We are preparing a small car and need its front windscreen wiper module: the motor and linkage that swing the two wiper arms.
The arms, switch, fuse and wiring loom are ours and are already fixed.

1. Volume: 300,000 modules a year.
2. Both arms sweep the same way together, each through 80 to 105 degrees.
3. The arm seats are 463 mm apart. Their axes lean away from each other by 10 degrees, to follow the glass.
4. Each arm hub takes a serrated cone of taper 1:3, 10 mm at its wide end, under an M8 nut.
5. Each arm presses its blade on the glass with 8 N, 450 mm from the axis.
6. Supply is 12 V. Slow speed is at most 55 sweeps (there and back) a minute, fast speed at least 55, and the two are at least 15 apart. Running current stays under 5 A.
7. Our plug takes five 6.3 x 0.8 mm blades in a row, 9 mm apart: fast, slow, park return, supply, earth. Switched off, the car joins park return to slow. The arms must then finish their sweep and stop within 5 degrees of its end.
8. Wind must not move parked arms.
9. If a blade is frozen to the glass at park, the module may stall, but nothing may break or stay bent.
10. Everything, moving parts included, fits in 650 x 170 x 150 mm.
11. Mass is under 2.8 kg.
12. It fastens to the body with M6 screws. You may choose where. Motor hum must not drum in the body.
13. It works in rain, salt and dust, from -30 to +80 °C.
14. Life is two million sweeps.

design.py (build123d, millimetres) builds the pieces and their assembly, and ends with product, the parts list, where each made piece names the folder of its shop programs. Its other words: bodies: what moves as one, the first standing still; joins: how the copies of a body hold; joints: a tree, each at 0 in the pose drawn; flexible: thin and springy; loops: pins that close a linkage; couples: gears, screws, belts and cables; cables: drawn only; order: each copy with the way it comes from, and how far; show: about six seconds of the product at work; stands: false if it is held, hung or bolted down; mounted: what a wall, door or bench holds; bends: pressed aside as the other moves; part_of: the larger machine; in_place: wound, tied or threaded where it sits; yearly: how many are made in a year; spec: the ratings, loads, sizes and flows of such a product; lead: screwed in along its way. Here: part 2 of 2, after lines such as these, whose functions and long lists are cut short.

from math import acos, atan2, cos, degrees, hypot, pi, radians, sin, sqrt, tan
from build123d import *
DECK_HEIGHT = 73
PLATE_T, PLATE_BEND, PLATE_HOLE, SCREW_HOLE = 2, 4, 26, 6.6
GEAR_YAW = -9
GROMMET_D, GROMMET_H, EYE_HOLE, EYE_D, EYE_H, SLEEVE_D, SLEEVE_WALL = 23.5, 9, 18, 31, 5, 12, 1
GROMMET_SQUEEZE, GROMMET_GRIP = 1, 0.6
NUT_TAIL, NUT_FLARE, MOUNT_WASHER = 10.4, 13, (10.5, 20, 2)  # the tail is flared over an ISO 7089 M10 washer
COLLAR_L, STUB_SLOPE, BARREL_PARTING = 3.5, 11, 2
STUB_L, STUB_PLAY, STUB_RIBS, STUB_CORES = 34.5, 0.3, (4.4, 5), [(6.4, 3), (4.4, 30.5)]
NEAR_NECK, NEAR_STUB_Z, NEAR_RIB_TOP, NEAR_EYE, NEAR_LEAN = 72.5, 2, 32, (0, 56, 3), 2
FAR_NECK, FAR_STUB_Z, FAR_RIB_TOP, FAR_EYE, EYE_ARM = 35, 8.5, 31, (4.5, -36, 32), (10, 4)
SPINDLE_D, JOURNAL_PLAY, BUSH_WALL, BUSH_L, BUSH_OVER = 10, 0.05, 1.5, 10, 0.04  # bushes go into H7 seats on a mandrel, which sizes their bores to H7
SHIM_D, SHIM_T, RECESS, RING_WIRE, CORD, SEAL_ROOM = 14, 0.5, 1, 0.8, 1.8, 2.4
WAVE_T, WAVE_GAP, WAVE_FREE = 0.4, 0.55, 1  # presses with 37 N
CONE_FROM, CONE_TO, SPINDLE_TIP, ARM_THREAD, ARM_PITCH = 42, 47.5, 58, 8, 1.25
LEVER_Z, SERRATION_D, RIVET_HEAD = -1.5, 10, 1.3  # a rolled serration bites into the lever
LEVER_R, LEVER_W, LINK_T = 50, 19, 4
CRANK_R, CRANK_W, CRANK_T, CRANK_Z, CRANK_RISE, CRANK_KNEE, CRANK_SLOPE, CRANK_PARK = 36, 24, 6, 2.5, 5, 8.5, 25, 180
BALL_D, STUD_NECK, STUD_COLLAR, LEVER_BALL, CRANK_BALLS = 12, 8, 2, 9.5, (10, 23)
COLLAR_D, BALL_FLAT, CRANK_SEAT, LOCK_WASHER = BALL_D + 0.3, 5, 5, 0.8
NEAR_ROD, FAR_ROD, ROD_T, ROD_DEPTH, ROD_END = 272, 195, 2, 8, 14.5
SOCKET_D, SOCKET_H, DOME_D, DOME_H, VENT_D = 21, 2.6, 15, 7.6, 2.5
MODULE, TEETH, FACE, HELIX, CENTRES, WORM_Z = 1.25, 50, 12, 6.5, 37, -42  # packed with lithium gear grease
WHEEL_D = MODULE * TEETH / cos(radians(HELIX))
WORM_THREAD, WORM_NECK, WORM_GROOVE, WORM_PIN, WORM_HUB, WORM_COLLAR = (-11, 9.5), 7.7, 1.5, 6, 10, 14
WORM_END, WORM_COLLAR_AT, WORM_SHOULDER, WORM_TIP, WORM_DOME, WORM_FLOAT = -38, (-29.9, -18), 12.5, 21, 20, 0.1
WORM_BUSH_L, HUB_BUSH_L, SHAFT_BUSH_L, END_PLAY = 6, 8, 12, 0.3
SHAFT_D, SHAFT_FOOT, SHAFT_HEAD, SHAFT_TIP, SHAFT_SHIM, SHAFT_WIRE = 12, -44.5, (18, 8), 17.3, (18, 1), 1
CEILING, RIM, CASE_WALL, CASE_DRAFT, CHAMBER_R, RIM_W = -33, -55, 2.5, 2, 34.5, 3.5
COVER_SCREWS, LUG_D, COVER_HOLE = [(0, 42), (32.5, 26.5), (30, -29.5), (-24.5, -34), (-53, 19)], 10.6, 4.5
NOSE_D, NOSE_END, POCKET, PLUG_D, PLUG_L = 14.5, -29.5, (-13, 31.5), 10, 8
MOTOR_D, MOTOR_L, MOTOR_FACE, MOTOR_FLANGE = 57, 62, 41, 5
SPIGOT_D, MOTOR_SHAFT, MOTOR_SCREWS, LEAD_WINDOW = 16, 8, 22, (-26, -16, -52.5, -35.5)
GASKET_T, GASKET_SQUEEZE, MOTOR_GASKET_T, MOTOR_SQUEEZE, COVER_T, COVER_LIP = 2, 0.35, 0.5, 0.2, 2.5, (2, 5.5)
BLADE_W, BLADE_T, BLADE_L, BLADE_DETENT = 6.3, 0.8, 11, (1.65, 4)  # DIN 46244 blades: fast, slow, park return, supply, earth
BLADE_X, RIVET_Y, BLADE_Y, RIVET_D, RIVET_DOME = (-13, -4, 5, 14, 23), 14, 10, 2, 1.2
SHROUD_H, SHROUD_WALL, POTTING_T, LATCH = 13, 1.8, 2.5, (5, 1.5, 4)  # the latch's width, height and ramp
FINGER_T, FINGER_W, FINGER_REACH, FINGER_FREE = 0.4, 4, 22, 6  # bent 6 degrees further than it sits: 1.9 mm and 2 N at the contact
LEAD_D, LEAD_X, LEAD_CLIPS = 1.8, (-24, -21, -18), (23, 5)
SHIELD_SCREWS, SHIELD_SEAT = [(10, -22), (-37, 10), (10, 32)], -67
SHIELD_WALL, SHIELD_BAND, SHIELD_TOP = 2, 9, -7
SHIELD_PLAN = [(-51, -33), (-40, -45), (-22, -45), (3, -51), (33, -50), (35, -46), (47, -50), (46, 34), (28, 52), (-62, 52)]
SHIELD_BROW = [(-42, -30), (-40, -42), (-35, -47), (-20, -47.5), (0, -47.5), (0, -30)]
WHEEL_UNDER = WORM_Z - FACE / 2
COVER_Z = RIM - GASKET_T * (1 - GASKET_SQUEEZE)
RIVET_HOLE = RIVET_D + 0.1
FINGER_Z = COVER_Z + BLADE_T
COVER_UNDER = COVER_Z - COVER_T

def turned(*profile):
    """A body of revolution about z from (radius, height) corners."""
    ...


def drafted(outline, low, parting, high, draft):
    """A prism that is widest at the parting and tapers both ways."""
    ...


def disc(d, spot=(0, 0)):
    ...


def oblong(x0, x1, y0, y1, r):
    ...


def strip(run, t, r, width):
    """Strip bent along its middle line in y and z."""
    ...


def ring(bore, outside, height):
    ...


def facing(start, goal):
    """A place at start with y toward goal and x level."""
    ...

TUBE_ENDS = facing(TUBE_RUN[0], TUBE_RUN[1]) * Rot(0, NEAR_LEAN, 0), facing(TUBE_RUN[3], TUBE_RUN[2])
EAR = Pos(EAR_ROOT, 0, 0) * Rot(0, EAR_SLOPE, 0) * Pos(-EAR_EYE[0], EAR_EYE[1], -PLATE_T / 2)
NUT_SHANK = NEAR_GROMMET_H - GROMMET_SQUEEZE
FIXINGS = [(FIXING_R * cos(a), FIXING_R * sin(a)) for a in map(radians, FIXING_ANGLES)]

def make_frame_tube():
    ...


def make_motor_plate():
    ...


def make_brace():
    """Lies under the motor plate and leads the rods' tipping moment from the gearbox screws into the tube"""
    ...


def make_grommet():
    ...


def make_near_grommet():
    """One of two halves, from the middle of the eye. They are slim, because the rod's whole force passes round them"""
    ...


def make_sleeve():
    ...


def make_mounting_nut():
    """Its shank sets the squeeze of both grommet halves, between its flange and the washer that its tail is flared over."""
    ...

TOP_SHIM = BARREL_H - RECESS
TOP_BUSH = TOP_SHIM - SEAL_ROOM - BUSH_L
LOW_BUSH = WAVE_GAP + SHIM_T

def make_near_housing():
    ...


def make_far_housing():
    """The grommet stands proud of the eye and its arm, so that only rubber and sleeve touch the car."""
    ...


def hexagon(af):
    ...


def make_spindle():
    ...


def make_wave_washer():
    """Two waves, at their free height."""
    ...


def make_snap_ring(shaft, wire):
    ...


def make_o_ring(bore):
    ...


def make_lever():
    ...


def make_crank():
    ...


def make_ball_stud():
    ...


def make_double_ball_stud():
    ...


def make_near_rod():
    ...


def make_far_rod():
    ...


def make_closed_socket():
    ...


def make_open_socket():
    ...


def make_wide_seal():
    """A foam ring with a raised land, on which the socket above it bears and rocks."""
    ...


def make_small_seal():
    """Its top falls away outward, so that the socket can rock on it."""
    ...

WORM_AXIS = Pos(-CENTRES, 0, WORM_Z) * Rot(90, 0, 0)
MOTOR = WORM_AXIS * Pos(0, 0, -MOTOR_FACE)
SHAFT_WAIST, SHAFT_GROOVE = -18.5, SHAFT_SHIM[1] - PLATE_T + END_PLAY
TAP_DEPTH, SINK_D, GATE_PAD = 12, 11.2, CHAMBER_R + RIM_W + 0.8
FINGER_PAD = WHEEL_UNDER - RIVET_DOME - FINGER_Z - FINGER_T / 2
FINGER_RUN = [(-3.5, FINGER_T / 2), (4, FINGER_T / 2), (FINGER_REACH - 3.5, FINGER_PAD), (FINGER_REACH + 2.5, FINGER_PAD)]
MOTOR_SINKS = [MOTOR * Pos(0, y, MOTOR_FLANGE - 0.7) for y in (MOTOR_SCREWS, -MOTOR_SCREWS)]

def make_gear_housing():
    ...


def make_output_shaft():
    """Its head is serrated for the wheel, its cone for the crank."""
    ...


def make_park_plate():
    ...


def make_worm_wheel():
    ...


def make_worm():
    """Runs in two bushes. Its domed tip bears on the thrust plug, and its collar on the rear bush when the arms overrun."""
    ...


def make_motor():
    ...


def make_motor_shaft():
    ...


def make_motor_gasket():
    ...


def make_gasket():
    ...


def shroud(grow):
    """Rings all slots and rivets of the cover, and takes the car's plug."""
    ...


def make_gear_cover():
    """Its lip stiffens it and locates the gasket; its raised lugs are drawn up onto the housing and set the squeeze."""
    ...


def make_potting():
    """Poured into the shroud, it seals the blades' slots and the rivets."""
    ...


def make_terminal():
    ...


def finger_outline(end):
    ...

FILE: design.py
def make_contact_finger():
    with BuildPart() as finger:
        add(strip(FINGER_RUN, FINGER_T, 1, BLADE_W))
        with BuildSketch():
            Polygon(*finger_outline(FINGER_REACH + 5), align=None)
            with Locations((0, 0), (0, FINGER_REACH)):
                Circle(RIVET_HOLE / 2, mode=Mode.SUBTRACT)
        extrude(amount=10, mode=Mode.INTERSECT)
    return finger.part

def shield_form(wall):
    """The shield's outside (wall 0) or the room in it."""
    floor, crease, top = wall - DECK_HEIGHT, SHIELD_BAND - DECK_HEIGHT + wall, SHIELD_TOP + 1
    with BuildPart() as form:
        for levels in (((floor, 5 - wall / 4), (crease, 2)), ((crease, 1.2), (top, 0))):
            for z, inset in levels:
                with BuildSketch(Plane.XY.offset(z)) as plan:
                    Polygon(*SHIELD_PLAN, align=None)
                    offset(amount=-inset - wall, kind=Kind.INTERSECTION)
                    fillet([v for v in plan.vertices() if not (28 < v.X < 38 and v.Y < 0)], 8 - inset - wall)
            loft()
        with BuildSketch(mode=Mode.PRIVATE) as brow:
            Polygon(*SHIELD_BROW, align=None)
            offset(amount=-wall, kind=Kind.INTERSECTION)
        add(drafted(brow.sketch, wall - 24, top, top, 1.5))
        add(drafted(oblong(wall - 57, -40, wall - 18, 4 - wall, 4 - wall), wall - 35, top, top, 1.5))
        for spot in SHIELD_SCREWS:  # wells for its screws
            add(Rot(0, 0, GEAR_YAW) * drafted(disc(10.5 + 2 * wall, spot), -DECK_HEIGHT, -DECK_HEIGHT, SHIELD_SEAT - SHIELD_WALL + wall, 1.5), mode=Mode.SUBTRACT)
    return form.part


def shield_openings():
    """What the shield leaves free for plate, tube, motor and plug"""
    with BuildPart() as free:
        with BuildSketch(Plane.YZ):
            Polygon((-60, 5), (-60, SHIELD_TOP), (-25, SHIELD_TOP), (12, -21), (60, -21), (60, 5), align=None)
        extrude(amount=70, both=True)
        with BuildSketch(Plane.XZ):
            Polygon((22, 5), (28, -19), (60, -19), (60, 5), align=None)
        extrude(amount=60, both=True)
        add(Rot(0, 0, GEAR_YAW) * drafted(oblong(-80, 0, MOTOR_FACE - 12, 70, 3), -DECK_HEIGHT - 1, 0, 0, 1))
        add(Rot(0, 0, GEAR_YAW) * drafted(shroud(SHROUD_WALL + 5), -DECK_HEIGHT - 1, SHIELD_WALL + 0.5 - DECK_HEIGHT, SHIELD_WALL + 0.5 - DECK_HEIGHT, 2))
    return free.part


def make_splash_shield():
    with BuildPart() as shield:
        add(shield_form(0))
        add(shield_form(SHIELD_WALL), mode=Mode.SUBTRACT)
        add(shield_openings(), mode=Mode.SUBTRACT)
        with Locations(Rot(0, 0, GEAR_YAW)), Locations(*[(x, y, SHIELD_SEAT) for x, y in SHIELD_SCREWS]):
            Cylinder(2, 3 * SHIELD_WALL, mode=Mode.SUBTRACT)
    return shield.part


# ---- Standard parts, without the recesses in their screw heads
def screw(d, length, *head):
    return turned((0, -length), (0.4 * d, -length), (d / 2, 0.1 * d - length), (d / 2, 0), *head, (0, head[-1][1] if head else 0))


def hex_head(af, height):
    with BuildPart() as head:
        with BuildSketch():
            add(hexagon(af))
        extrude(amount=height)
        add(turned((0, 0), (af / 2, 0), (0.58 * af, 0.06 * af), (0.58 * af, height - 0.06 * af), (af / 2, height), (0, height)), mode=Mode.INTERSECT)
    return head.part


def make_hex_screw():
    with BuildPart() as bolt:
        add([screw(6, 16, (3, 1)), hex_head(10, 4)])
    return bolt.part


def make_crank_nut():
    with BuildPart() as nut:
        add(hex_head(13, 6.8))
        Hole(4)
    return nut.part


def make_cover_screw():
    return screw(4, 12, (4, 0), (4, 1.4), (2.45, 3.1))


def make_shield_screw():
    return turned((0, -9.5), (0.35, -9.5), (1.75, -6.7), (1.75, 0), (3.3, 0), (3.3, 1.7), (2.25, 2.9), (0, 2.9))


def make_motor_screw():
    return turned((0, -12), (2, -12), (2.5, -11.5), (2.5, -3.1), (SINK_D / 2, 0), (0, 0))


def make_thrust_plug():
    with BuildPart() as plug:
        add(screw(PLUG_D, PLUG_L))
        with BuildSketch():
            add(hexagon(PLUG_D / 2))
        extrude(amount=-4, mode=Mode.SUBTRACT)
    return plug.part


def make_rivet(grip):
    r, head = RIVET_D / 2, [(1.75, 0), (1.47, 0.63), (0.87, 1.07), (0, RIVET_DOME)]
    return turned(*[(u, -grip - z) for u, z in head[::-1]], (r, -grip), (r, 0), *head)


# ---- Places
def lever_place(pivot, pin, length, side):
    """Turns a lever until its ball is one rod's length from the crank's ball."""
    p = (pivot.inverse() * Pos(pin)).position
    reach, rise = hypot(p.X, p.Y), p.Z - LEVER_Z - LEVER_BALL
    return pivot * Rot(0, 0, degrees(atan2(p.Y, p.X) + side * acos((LEVER_R ** 2 + reach ** 2 + rise ** 2 - length ** 2) / (2 * LEVER_R * reach))))


def at(place, *point):
    return (place * Pos(*point)).position if point else place.position


def way(place, *direction):
    return at(place, *(direction or (0, 0, 1))) - at(place)


DECK = Pos(0, 0, DECK_HEIGHT)
GEAR = DECK * Rot(0, 0, GEAR_YAW)
OUTPUT = DECK * Rot(0, 0, CRANK_PARK)
PIN = OUTPUT * Pos(0, CRANK_R, CRANK_Z + CRANK_RISE + CRANK_T)
NEAR = DECK * TUBE_ENDS[0] * Rot(STUB_SLOPE, 0, 0) * Pos(0, -NEAR_NECK, -NEAR_STUB_Z)
FAR = DECK * TUBE_ENDS[1] * Rot(STUB_SLOPE, 0, 0) * Pos(0, -FAR_NECK, -FAR_STUB_Z)
PIVOTS = NEAR, FAR
PIN_BALLS = [at(PIN, 0, 0, z) for z in CRANK_BALLS]
LEVERS = lever_place(NEAR, PIN_BALLS[0], NEAR_ROD, 1), lever_place(FAR, PIN_BALLS[1], FAR_ROD, -1)
STUDS = [lever * Pos(LEVER_R, 0, LEVER_Z) for lever in LEVERS]
LEVER_BALLS = [at(stud, 0, 0, LEVER_BALL) for stud in STUDS]
RODS = [facing(a, b) for a, b in zip(PIN_BALLS, LEVER_BALLS)]
EYES = GEAR * EAR, FAR * Pos(FAR_EYE), NEAR * Pos(NEAR_EYE)
TERMINALS = [GEAR * Pos(x, RIVET_Y, COVER_Z) * Rot(0, 0, 180) for x in BLADE_X]
MOTOR_SEAT = GEAR * MOTOR * Pos(0, 0, MOTOR_GASKET_T * (MOTOR_SQUEEZE - 1))

if __name__ == "__main__":
    grommet, sleeve, spindle, lever, stud = make_grommet(), make_sleeve(), make_spindle(), make_lever(), make_ball_stud()
    closed_socket, wide_seal, small_seal, near_grommet = make_closed_socket(), make_wide_seal(), make_small_seal(), make_near_grommet()
    terminal, finger, hex_screw, motor_screw = make_terminal(), make_contact_finger(), make_hex_screw(), make_motor_screw()
    bush = {d: ring(d, d + 2 * BUSH_WALL + BUSH_OVER, length) for d, length in ((SPINDLE_D, BUSH_L), (SHAFT_D, SHAFT_BUSH_L), (WORM_PIN, WORM_BUSH_L))}
    shim, wave_washer = ring(SPINDLE_D + 0.1, SHIM_D, SHIM_T), make_wave_washer()
    shaft_shim, o_ring, snap_ring = ring(SHAFT_D + 0.1, *SHAFT_SHIM), make_o_ring(SPINDLE_D), make_snap_ring(SPINDLE_D, RING_WIRE)
    cover_screw, shield_screw, contact = make_cover_screw(), make_shield_screw(), make_rivet(FINGER_T)
    rivet, finger_rivet = make_rivet(COVER_T + BLADE_T), make_rivet(COVER_T + BLADE_T + FINGER_T)
    assembly = Compound(children=[
        DECK * make_frame_tube(),  # Frame tube-1
        GEAR * make_motor_plate(),  # Motor plate-1
        GEAR * make_brace(),  # Brace-1
        NEAR * make_near_housing(),  # Near housing-1
        FAR * make_far_housing(),  # Far housing-1
        *[eye * grommet for eye in EYES[:2]],  # Grommet
        *[EYES[2] * Rot(turn, 0, 0) * near_grommet for turn in (0, 180)],  # Near grommet
        *[eye * Pos(0, 0, (GROMMET_SQUEEZE - GROMMET_H) / 2) * sleeve for eye in EYES[:2]],  # Sleeve
        EYES[2] * Pos(0, 0, NUT_SHANK / 2) * make_mounting_nut(),  # Mounting nut-1
        EYES[2] * Pos(0, 0, -NUT_SHANK / 2 - MOUNT_WASHER[2]) * ring(*MOUNT_WASHER),  # Mounting washer-1
        *[pivot * Pos(0, 0, z) * bush[SPINDLE_D] for pivot in PIVOTS for z in (LOW_BUSH, TOP_BUSH)],  # Spindle bush

        *[pivot * Pos(0, 0, z) * shim for pivot in PIVOTS for z in (WAVE_GAP, TOP_SHIM)],  # Spindle washer
        *[pivot * Pos(0, 0, WAVE_FREE / 2) * wave_washer for pivot in PIVOTS],  # Wave washer
        *[pivot * Pos(0, 0, TOP_SHIM - SEAL_ROOM / 2) * o_ring for pivot in PIVOTS],  # Spindle O-ring
        *[place * Pos(0, 0, TOP_SHIM + SHIM_T) * snap_ring for place in LEVERS],  # Spindle ring
        *[place * spindle for place in LEVERS],  # Spindle
        *[place * Pos(0, 0, LEVER_Z - LINK_T) * lever for place in LEVERS],  # Lever
        *[place * stud for place in STUDS],  # Ball stud
        *[place * small_seal for place in STUDS],  # Small seal
        OUTPUT * Pos(0, 0, CRANK_Z) * make_crank(),  # Crank-1
        OUTPUT * Pos(0, 0, CRANK_Z + CRANK_T) * ring(8.4, 13, LOCK_WASHER),  # Lock washer-1
        OUTPUT * Pos(0, 0, CRANK_Z + CRANK_T + LOCK_WASHER) * make_crank_nut(),  # Crank nut-1
        PIN * make_double_ball_stud(),  # Double ball stud-1

        *[PIN * Pos(0, 0, z) * wide_seal for z in (0, CRANK_BALLS[0] + SOCKET_H)],  # Wide seal
        RODS[0] * make_near_rod(),  # Near rod-1
        RODS[1] * make_far_rod(),  # Far rod-1
        RODS[0] * make_open_socket(),  # Open socket-1
        *[place * closed_socket for place in (RODS[0] * Pos(0, NEAR_ROD), RODS[1], RODS[1] * Pos(0, FAR_ROD))],  # Closed socket
        GEAR * make_gear_housing(),  # Gear housing-1
        *[GEAR * Pos(x, y) * Rot(0, 0, 35) * hex_screw for x, y in FIXINGS],  # Gearbox screw
        *[GEAR * Pos(0, 0, z) * bush[SHAFT_D] for z in (CEILING, -PLATE_T - SEAL_ROOM - SHAFT_BUSH_L)],  # Shaft bush
        *[GEAR * Pos(0, 0, z) * shaft_shim for z in (CEILING - SHAFT_SHIM[1], -PLATE_T)],  # Shaft washer
        GEAR * Pos(0, 0, -PLATE_T - SEAL_ROOM / 2) * make_o_ring(SHAFT_D),  # Shaft O-ring-1
        OUTPUT * Pos(0, 0, SHAFT_GROOVE) * make_snap_ring(SHAFT_D, SHAFT_WIRE),  # Shaft ring-1
        OUTPUT * make_output_shaft(),  # Output shaft-1
        OUTPUT * make_worm_wheel(),  # Worm wheel-1
        OUTPUT * Pos(0, 0, WHEEL_UNDER) * make_park_plate(),  # Park plate-1
        GEAR * WORM_AXIS * make_worm(),  # Worm-1
        GEAR * WORM_AXIS * Pos(0, 0, 0.5 - POCKET[0]) * bush[WORM_PIN],  # Worm bush-1
        GEAR * WORM_AXIS * Pos(0, 0, WORM_COLLAR_AT[0] - WORM_FLOAT - HUB_BUSH_L) * ring(WORM_HUB, SPIGOT_D + BUSH_OVER, HUB_BUSH_L),  # Hub bush-1
        GEAR * WORM_AXIS * Pos(0, 0, WORM_TIP + PLUG_L) * make_thrust_plug(),  # Thrust plug-1
        MOTOR_SEAT * make_motor_gasket(),  # Motor gasket-1
        MOTOR_SEAT * make_motor(),  # Motor-1
        MOTOR_SEAT * make_motor_shaft(),  # Motor shaft-1
        *[GEAR * place * motor_screw for place in MOTOR_SINKS],  # Motor screw
        GEAR * Pos(0, 0, RIM - GASKET_T) * make_gasket(),  # Gasket-1
        GEAR * Pos(0, 0, COVER_Z) * make_gear_cover(),  # Gear cover-1
        *[place * terminal for place in TERMINALS],  # Terminal
        *[place * Pos(0, 0, BLADE_T) * finger for place in TERMINALS[2:]],  # Contact finger
        *[place * Pos(0, 0, BLADE_T) * rivet for place in TERMINALS[:2]],  # Terminal rivet
        *[place * Pos(0, 0, BLADE_T + FINGER_T) * finger_rivet for place in TERMINALS[2:]],  # Finger rivet
        *[place * Pos(0, FINGER_REACH, BLADE_T + FINGER_PAD + FINGER_T / 2) * contact for place in TERMINALS[2:]],  # Contact rivet
        GEAR * Pos(0, 0, COVER_UNDER) * make_potting(),  # Potting-1
        *[GEAR * Pos(x, y, COVER_UNDER) * Rot(180, 0, 0) * cover_screw for x, y in COVER_SCREWS],  # Cover screw
        DECK * make_splash_shield(),  # Splash shield-1
        *[GEAR * Pos(x, y, SHIELD_SEAT - SHIELD_WALL) * Rot(180, 0, 0) * shield_screw for x, y in SHIELD_SCREWS],  # Shield screw
    ])


def copies(name, *numbers):
    return [f"{name}-{n}" for n in numbers]


def made(material, finish, **more):
    return {"material": material, "finish": finish, **more}


def put(place, copy, side, travel):
    return {"put": [copy] if isinstance(copy, str) else copy, "from": way(place) * side, "travel": travel}


def pivot_steps(n, name):
    """A lever is riveted up, and goes into its housing from below."""
    place, low, top = PIVOTS[n - 1], 2 * n - 1, 2 * n
    return [
        {"group": f"{name} lever", "steps": [{"put": [f"Lever-{n}"]}, put(place, f"Spindle-{n}", 1, 15), put(place, f"Ball stud-{n}", 1, 15),
                                             put(place, f"Wave washer-{n}", 1, 70), put(place, f"Spindle washer-{low}", 1, 70)]},
        {"group": f"{name} pivot", "steps": [{"put": [f"{name.title()} housing-1"]}, put(place, f"Spindle bush-{low}", -1, 20), put(place, f"Spindle bush-{top}", 1, 20),
                                             put(place, f"@{name} lever", -1, 70), put(place, f"Spindle O-ring-{n}", 1, 30),
                                             put(place, f"Spindle washer-{top}", 1, 30), put(place, f"Spindle ring-{n}", 1, 30)]},
        {"put": [f"@{name} pivot"], "from": way(TUBE_ENDS[n - 1], 0, -1, 0), "travel": STUB_L + 10}]


def lead(k, x, colour):
    """A motor lead: through the flange, where its slack lies, between the cover's posts, and to the tail of its terminal, where it is soldered."""
    hole, (y, clip), low = LEAD_X[k], LEAD_CLIPS, COVER_Z + LEAD_D / 2 + 0.2
    run = [((hole, MOTOR_FACE, LEAD_WINDOW[2] + 3), (0, -1, 0)), ((hole, POCKET[1] - 2.5, LEAD_WINDOW[2] + 3), (0, -1, 0)), ((hole, y, low), (0, -1, 0))]
    run += [((clip, y, low), (1, 0, 0))] if x > clip else []
    run += [((x - 2, RIVET_Y + 3, FINGER_Z + LEAD_D / 2), (1, -0.5, 0))]
    return {"d": LEAD_D, "finish": colour, "through": [["frame", at(GEAR, *point), way(GEAR, *heading)] for point, heading in run]}


MOTOR_NAME = "DC wiper motor 12 V 42 W, three brushes, 2250 and 3250 rpm, at most 0.9 N m at stall, also in the cold and at 14 V, hexagon shaft end, with suppressor and thermal protector"
MADE = {
    "Frame tube": made("mild steel S235", "zinc steel", set=True),
    "Motor plate": made("steel DC01", "zinc steel"),
    "Brace": made("structural steel S355", "zinc steel"),
    "Near housing": made("zinc", "#353335 paint"),
    "Far housing": made("zinc", "#353335 paint"),
    "Grommet": made("rubber EPDM", "black rubber"),
    "Near grommet": made("rubber EPDM", "black rubber"),
    "Sleeve": made("mild steel S235", "zinc steel"),
    "Mounting nut": made("cold-heading steel C10C", "zinc steel", set=True),
    "Spindle": made("steel C45", "zinc steel", set=True),  # induction hardened between its riveted tail and its thread
    "Lever": made("structural steel S355", "zinc steel"),
    "Ball stud": made("bolt steel 23MnB4", "zinc steel", set=True),
    "Double ball stud": made("bolt steel 23MnB4", "zinc steel", set=True),
    "Crank": made("structural steel S355", "zinc steel"),
    "Near rod": made("structural steel S355", "zinc steel"),
    "Far rod": made("structural steel S355", "zinc steel"),
    "Closed socket": made("acetal (POM)", "#404044 plastic"),
    "Open socket": made("acetal (POM)", "#404044 plastic"),
    "Wide seal": made("foam", "black rubber"),
    "Small seal": made("foam", "black rubber"),
    "Gear housing": made("aluminium A380", "aluminium"),
    "Output shaft": made("bolt steel 23MnB4", "zinc steel", threads=[{"male": True, "d": 8, "pitch": 1.25, "from": [0, 0, SHAFT_TIP], "to": [0, 0, CRANK_Z + CRANK_SEAT + ARM_PITCH]}]),
    "Worm wheel": made("acetal (POM)", "#e8e2cc plastic", set=True),
    "Park plate": made("brass C260", "brass"),
    "Worm": made("steel C45", "steel"),
    "Gasket": made("foam", "black rubber"),  # closed-cell NBR sponge, which bears the grease
    "Motor gasket": made("rubber NBR", "black rubber"),
    "Gear cover": made("PBT-GF30", "black plastic"),
    "Terminal": made("brass C260", "tin"),
    "Contact finger": made("phosphor bronze", "bronze", flexible=True),
    "Splash shield": made("PP", "#23252e plastic"),
}
BUSH = {"material": "sintered bronze", "finish": "bronze"}
STEEL = {"material": "stainless steel", "finish": "steel"}
RIVETS = copies("Terminal rivet", 1, 2) + copies("Finger rivet", 1, 2, 3)

product = {
    "name": "Windscreen wiper motor and linkage",
    "yearly": 300000,
    "part_of": "car",
    "stands": False,
    "mounted": ["Sleeve-1", "Sleeve-2", "Mounting nut-1"],
    "pieces": {
        **{name: {"folder": name.lower().replace(" ", "_"), **piece} for name, piece in MADE.items()},
        "Motor": {"bought": MOTOR_NAME, "finish": "#4c4e55 paint", "material": "steel", "grams": 780,
                  "threads": [{"male": False, "d": 5, "pitch": 0.8, "from": [0, y, 0], "to": [0, y, -10]} for y in (MOTOR_SCREWS, -MOTOR_SCREWS)]},
        "Motor shaft": {"bought": MOTOR_NAME, "finish": "steel", "material": "steel"},
        "Spindle bush": {"bought": "oil-filled sintered bronze bush 10 x 13 x 10", **BUSH},
        "Shaft bush": {"bought": "oil-filled sintered bronze bush 12 x 15 x 12", **BUSH},
        "Worm bush": {"bought": "oil-filled sintered bronze bush 6 x 9 x 6", **BUSH},
        "Hub bush": {"bought": "oil-filled sintered bronze bush 10 x 16 x 8", **BUSH},
        "Mounting washer": {"bought": "ISO7089 M10"},
        "Spindle washer": {"bought": "shim washer 10 x 14 x 0.5", **STEEL},
        "Shaft washer": {"bought": "shim washer DIN 988 12 x 18 x 1", **STEEL},
        "Wave washer": {"bought": "two-wave spring washer 10.3 x 13.8 x 0.4, 1 high", "flexible": True, **STEEL, "material": "stainless spring steel 301"},
        "Spindle ring": {"bought": "round wire snap ring DIN 7993 A10", "flexible": True, **STEEL},
        "Shaft ring": {"bought": "round wire snap ring DIN 7993 A12", "flexible": True, **STEEL},
        "Spindle O-ring": {"bought": "ORING 10x1.8", "material": "rubber NBR"},
        "Shaft O-ring": {"bought": "ORING 12x1.8", "material": "rubber NBR"},
        "Lock washer": {"bought": "serrated spring lock washer 8.4 x 13 x 0.8", "material": "spring steel", "finish": "blackened steel"},
        "Crank nut": {"bought": "ISO4032 M8 with locking patch"},
        "Gearbox screw": {"bought": "ISO4017 M6x16 with locking patch"},
        "Motor screw": {"bought": "ISO10642 M5x12 with locking patch"},
        "Cover screw": {"bought": "ISO7045 M4x12 with locking patch"},
        "Shield screw": {"bought": "TAPPING 3.5x9.5"},
        "Thrust plug": {"bought": "hardened socket set screw M10 x 1 x 8, flat point, with locking patch", "material": "steel", "finish": "zinc steel",
                        "threads": [{"male": True, "d": PLUG_D, "pitch": 1, "from": [0, 0, 0], "to": [0, 0, -PLUG_L]}]},
        "Terminal rivet": {"bought": "RIVET 2x3.3", "material": "brass", "finish": "brass"},
        "Finger rivet": {"bought": "RIVET 2x3.7", "material": "brass", "finish": "brass"},
        "Contact rivet": {"bought": "RIVET 2x0.4, contact rivet with a silver-nickel face", "material": "copper", "finish": "silver"},
        "Potting": {"bought": "polyurethane potting resin", "material": "resin", "finish": "black plastic"},
    },
    "bodies": {
        "frame": ["Frame tube-1"],
        "armature": ["Motor shaft-1", "Worm-1"],
        "crank": ["Output shaft-1", "Worm wheel-1", "Park plate-1", "Shaft ring-1", "Crank-1", "Lock washer-1", "Crank nut-1", "Double ball stud-1", *copies("Wide seal", 1, 2)],
        "near rod": ["Near rod-1", "Open socket-1", "Closed socket-1"],
        "far rod": ["Far rod-1", *copies("Closed socket", 2, 3)],
        "near spindle": ["Spindle-1", "Lever-1", "Ball stud-1", "Spindle ring-1", "Small seal-1"],
        "far spindle": ["Spindle-2", "Lever-2", "Ball stud-2", "Spindle ring-2", "Small seal-2"],
    },
    "joins": [
        ["Motor plate-1", "Frame tube-1", "weld"],  # four spot welds along the saddle
        ["Brace-1", "Frame tube-1", "weld"],  # a fillet seam from below
        ["Frame tube-1", "Near housing-1", "crimp"], ["Frame tube-1", "Far housing-1", "crimp"],
        ["Grommet-1", "Motor plate-1", "snap"], ["Grommet-2", "Far housing-1", "snap"],  # the rubber is buttoned into the eye
        ["Sleeve-1", "Grommet-1", "press"], ["Sleeve-2", "Grommet-2", "press"],
        *[[copy, other, "press"] for copy in copies("Near grommet", 1, 2) for other in ("Near housing-1", "Mounting nut-1")],
        ["Mounting nut-1", "Mounting washer-1", "stake"],
        *[[copy, "Near housing-1", "press"] for copy in copies("Spindle bush", 1, 2)],
        *[[copy, "Far housing-1", "press"] for copy in copies("Spindle bush", 3, 4)],
        *[[copy, "Gear housing-1", "press"] for copy in ("Shaft bush-1", "Shaft bush-2", "Worm bush-1", "Hub bush-1")],
        *[[f"{piece}-{n}", f"Lever-{n}", "stake"] for piece in ("Spindle", "Ball stud") for n in (1, 2)],  # a spindle's serration is pressed in before its tail is riveted
        *[[f"Spindle ring-{n}", f"Spindle-{n}", "snap"] for n in (1, 2)],
        ["Shaft ring-1", "Output shaft-1", "snap"],
        ["Double ball stud-1", "Crank-1", "stake"],
        ["Crank-1", "Output shaft-1", "press"],  # the nut draws it onto the serrated cone at the park angle, with 20 N m
        ["Open socket-1", "Near rod-1", "overmould"], ["Closed socket-1", "Near rod-1", "overmould"],
        ["Closed socket-2", "Far rod-1", "overmould"], ["Closed socket-3", "Far rod-1", "overmould"],
        ["Worm wheel-1", "Output shaft-1", "overmould"],  # on its serrated head
        ["Worm wheel-1", "Park plate-1", "stake"],
        ["Potting-1", "Gear cover-1", "glue"],
        ["Thrust plug-1", "Gear housing-1", "glue"],  # set to 0.1 of end play and held by the adhesive patch on its thread
        *[[f"Contact finger-{n}", f"Terminal-{n + 2}", "solder"] for n in (1, 2, 3)],
    ],
    "joints": [
        {"name": "motor", "type": "hinge", "on": "frame", "moves": "armature", "at": at(GEAR * WORM_AXIS), "axis": way(GEAR * WORM_AXIS)},
        {"name": "crank", "type": "hinge", "on": "frame", "moves": "crank", "at": at(DECK), "axis": [0, 0, -1]},
        {"name": "near spindle", "type": "hinge", "on": "frame", "moves": "near spindle", "at": at(NEAR), "axis": way(NEAR)},
        {"name": "far spindle", "type": "hinge", "on": "frame", "moves": "far spindle", "at": at(FAR), "axis": way(FAR)},
        {"name": "near rod", "type": "ball", "on": "near spindle", "moves": "near rod", "at": LEVER_BALLS[0], "axis": way(RODS[0])},
        {"name": "far rod", "type": "ball", "on": "far spindle", "moves": "far rod", "at": LEVER_BALLS[1], "axis": way(RODS[1])},
    ],
    "loops": [{"between": [name, "crank"], "type": "ball", "at": ball, "axis": [0, 0, 1]} for name, ball in zip(("near rod", "far rod"), PIN_BALLS)],
    "couples": [{"follows": "crank", "drive": "motor", "ratio": 1 / TEETH, "between": ["Worm wheel-1", "Worm-1"]}],
    "bends": [  # the fingers ride on their contact rivets, also over the wheel's bare face
        *[[copy, "Park plate-1"] for copy in copies("Contact finger", 1, 2, 3)],
        ["Small seal-2", "Closed socket-3"],  # the other three sockets rock on their foam likewise
    ],
    # Fast, slow and common brush. Set to off, the car's switch joins park return to slow: the plate feeds it from the supply blade until the
    # window comes round, and then earths it through the tab, which brakes the motor. Switch and fuse belong to the car.
    "cables": [lead(0, BLADE_X[0], "red plastic"), lead(1, BLADE_X[1], "green plastic"), lead(2, BLADE_X[4], "brown plastic")],
    "order": [
        {"put": ["Frame tube-1"]},
        put(GEAR, "Motor plate-1", 1, 30),
        {"put": ["Brace-1"], "path": [way(GEAR, -3, 0, 0), way(GEAR, 0, 0, -30)]},
        *pivot_steps(1, "near"),
        *pivot_steps(2, "far"),
        {"group": "motor", "steps": [{"put": ["Motor-1", "Motor shaft-1"]}, put(GEAR * MOTOR, "Motor gasket-1", 1, 25)]},
        # the wheel is moulded on its shaft, not pushed on
        {"group": "wheel", "steps": [{"put": ["Output shaft-1"]}, put(GEAR, "Worm wheel-1", -1, 20), put(GEAR, "Park plate-1", -1, 10), put(GEAR, "Shaft washer-1", 1, 60)]},
        *[{"group": f"finger {n}", "steps": [{"put": [f"Contact finger-{n}"]}, put(GEAR, f"Contact rivet-{n}", 1, 10)]} for n in (1, 2, 3)],
        {"group": "cover", "steps": [{"put": ["Gear cover-1"]}, put(GEAR, copies("Terminal", 1, 2, 3, 4, 5), 1, 20), *[put(GEAR, f"@finger {n}", 1, 10) for n in (1, 2, 3)],
                                     put(GEAR, RIVETS, 1, 15), {"put": ["Potting-1"], "in_place": "poured"}, put(GEAR, "Gasket-1", 1, 15)]},
        {"group": "gearbox", "steps": [
            {"put": ["Gear housing-1"]}, put(GEAR, "Shaft bush-1", -1, 40), put(GEAR, "Shaft bush-2", 1, 20), put(GEAR * MOTOR, "Worm bush-1", 1, 25),
            put(GEAR * MOTOR, "Worm-1", -1, 65), put(GEAR * MOTOR, "Hub bush-1", -1, 15), put(GEAR * MOTOR, "Thrust plug-1", 1, 15),
            put(GEAR * MOTOR, "@motor", -1, 20), put(GEAR * MOTOR, copies("Motor screw", 1, 2), 1, 15),
            {**put(GEAR, "@wheel", -1, 75), "lead": pi * WHEEL_D / tan(radians(HELIX)), "at": at(GEAR)},
            put(GEAR, "Shaft O-ring-1", 1, 25), put(GEAR, "Shaft washer-2", 1, 25), put(GEAR, "Shaft ring-1", 1, 25),
            # the leads are soldered to the terminals before the cover closes
            put(GEAR, "@cover", -1, 30), put(GEAR, copies("Cover screw", 1, 2, 3, 4, 5), -1, 20)]},
        put(GEAR, "@gearbox", -1, 40),
        put(GEAR, copies("Gearbox screw", 1, 2, 3), 1, 20),
        {"group": "crank", "steps": [{"put": ["Crank-1"]}, put(GEAR, "Double ball stud-1", 1, 15)]},
        put(GEAR, "@crank", 1, 20), put(GEAR, "Lock washer-1", 1, 15), put(GEAR, "Crank nut-1", 1, 15),
        put(GEAR, "Wide seal-1", 1, 35), put(NEAR, "Small seal-1", 1, 20), put(FAR, "Small seal-2", 1, 20),
        # the sockets are moulded into the rods, not pushed in
        {"group": "near rod", "steps": [{"put": ["Near rod-1"]}, put(RODS[0], ["Open socket-1", "Closed socket-1"], 1, 10)]},
        {"group": "far rod", "steps": [{"put": ["Far rod-1"]}, put(RODS[1], copies("Closed socket", 2, 3), 1, 10)]},
        put(GEAR, "@near rod", 1, 30), put(GEAR, "Wide seal-2", 1, 20), put(RODS[1], "@far rod", 1, 20),
        *[put(EYES[n - 1], f"{piece}-{n}", 1, 15) for n in (1, 2) for piece in ("Grommet", "Sleeve")],
        put(NEAR, "Near grommet-1", 1, 15), put(NEAR, "Near grommet-2", -1, 15), put(NEAR, "Mounting washer-1", -1, 15), put(NEAR, "Mounting nut-1", 1, 20),
        put(GEAR, "Splash shield-1", -1, 80), put(GEAR, copies("Shield screw", 1, 2, 3), -1, 30),
    ],
    "show": [{"move": {"motor": 3 * 360 * TEETH}, "seconds": 6, "steady": True}],
    "spec": {
        "volts": 12, "watts": 42,
        "work": [{"drive": "motor", "by": "motor", "out": "crank", "travel": 360 / TEETH, "newtons": 20700, "rated": 900}],  # one turn of the motor; torques at stall, at a friction of 0.12 in the worm gear
        "loads": [{"joint": "crank", "newton_metres": 26}, *[{"joint": f"{name} spindle", "newton_metres": 55} for name in ("near", "far")]],  # stalled at a friction of 0.08: a blade frozen at park, its arm wound up by 13 degrees
        "mates": [["Spindle-1", "M8"], ["Spindle-2", "M8"], ["Mounting nut-1", "M6"]],
    },
}
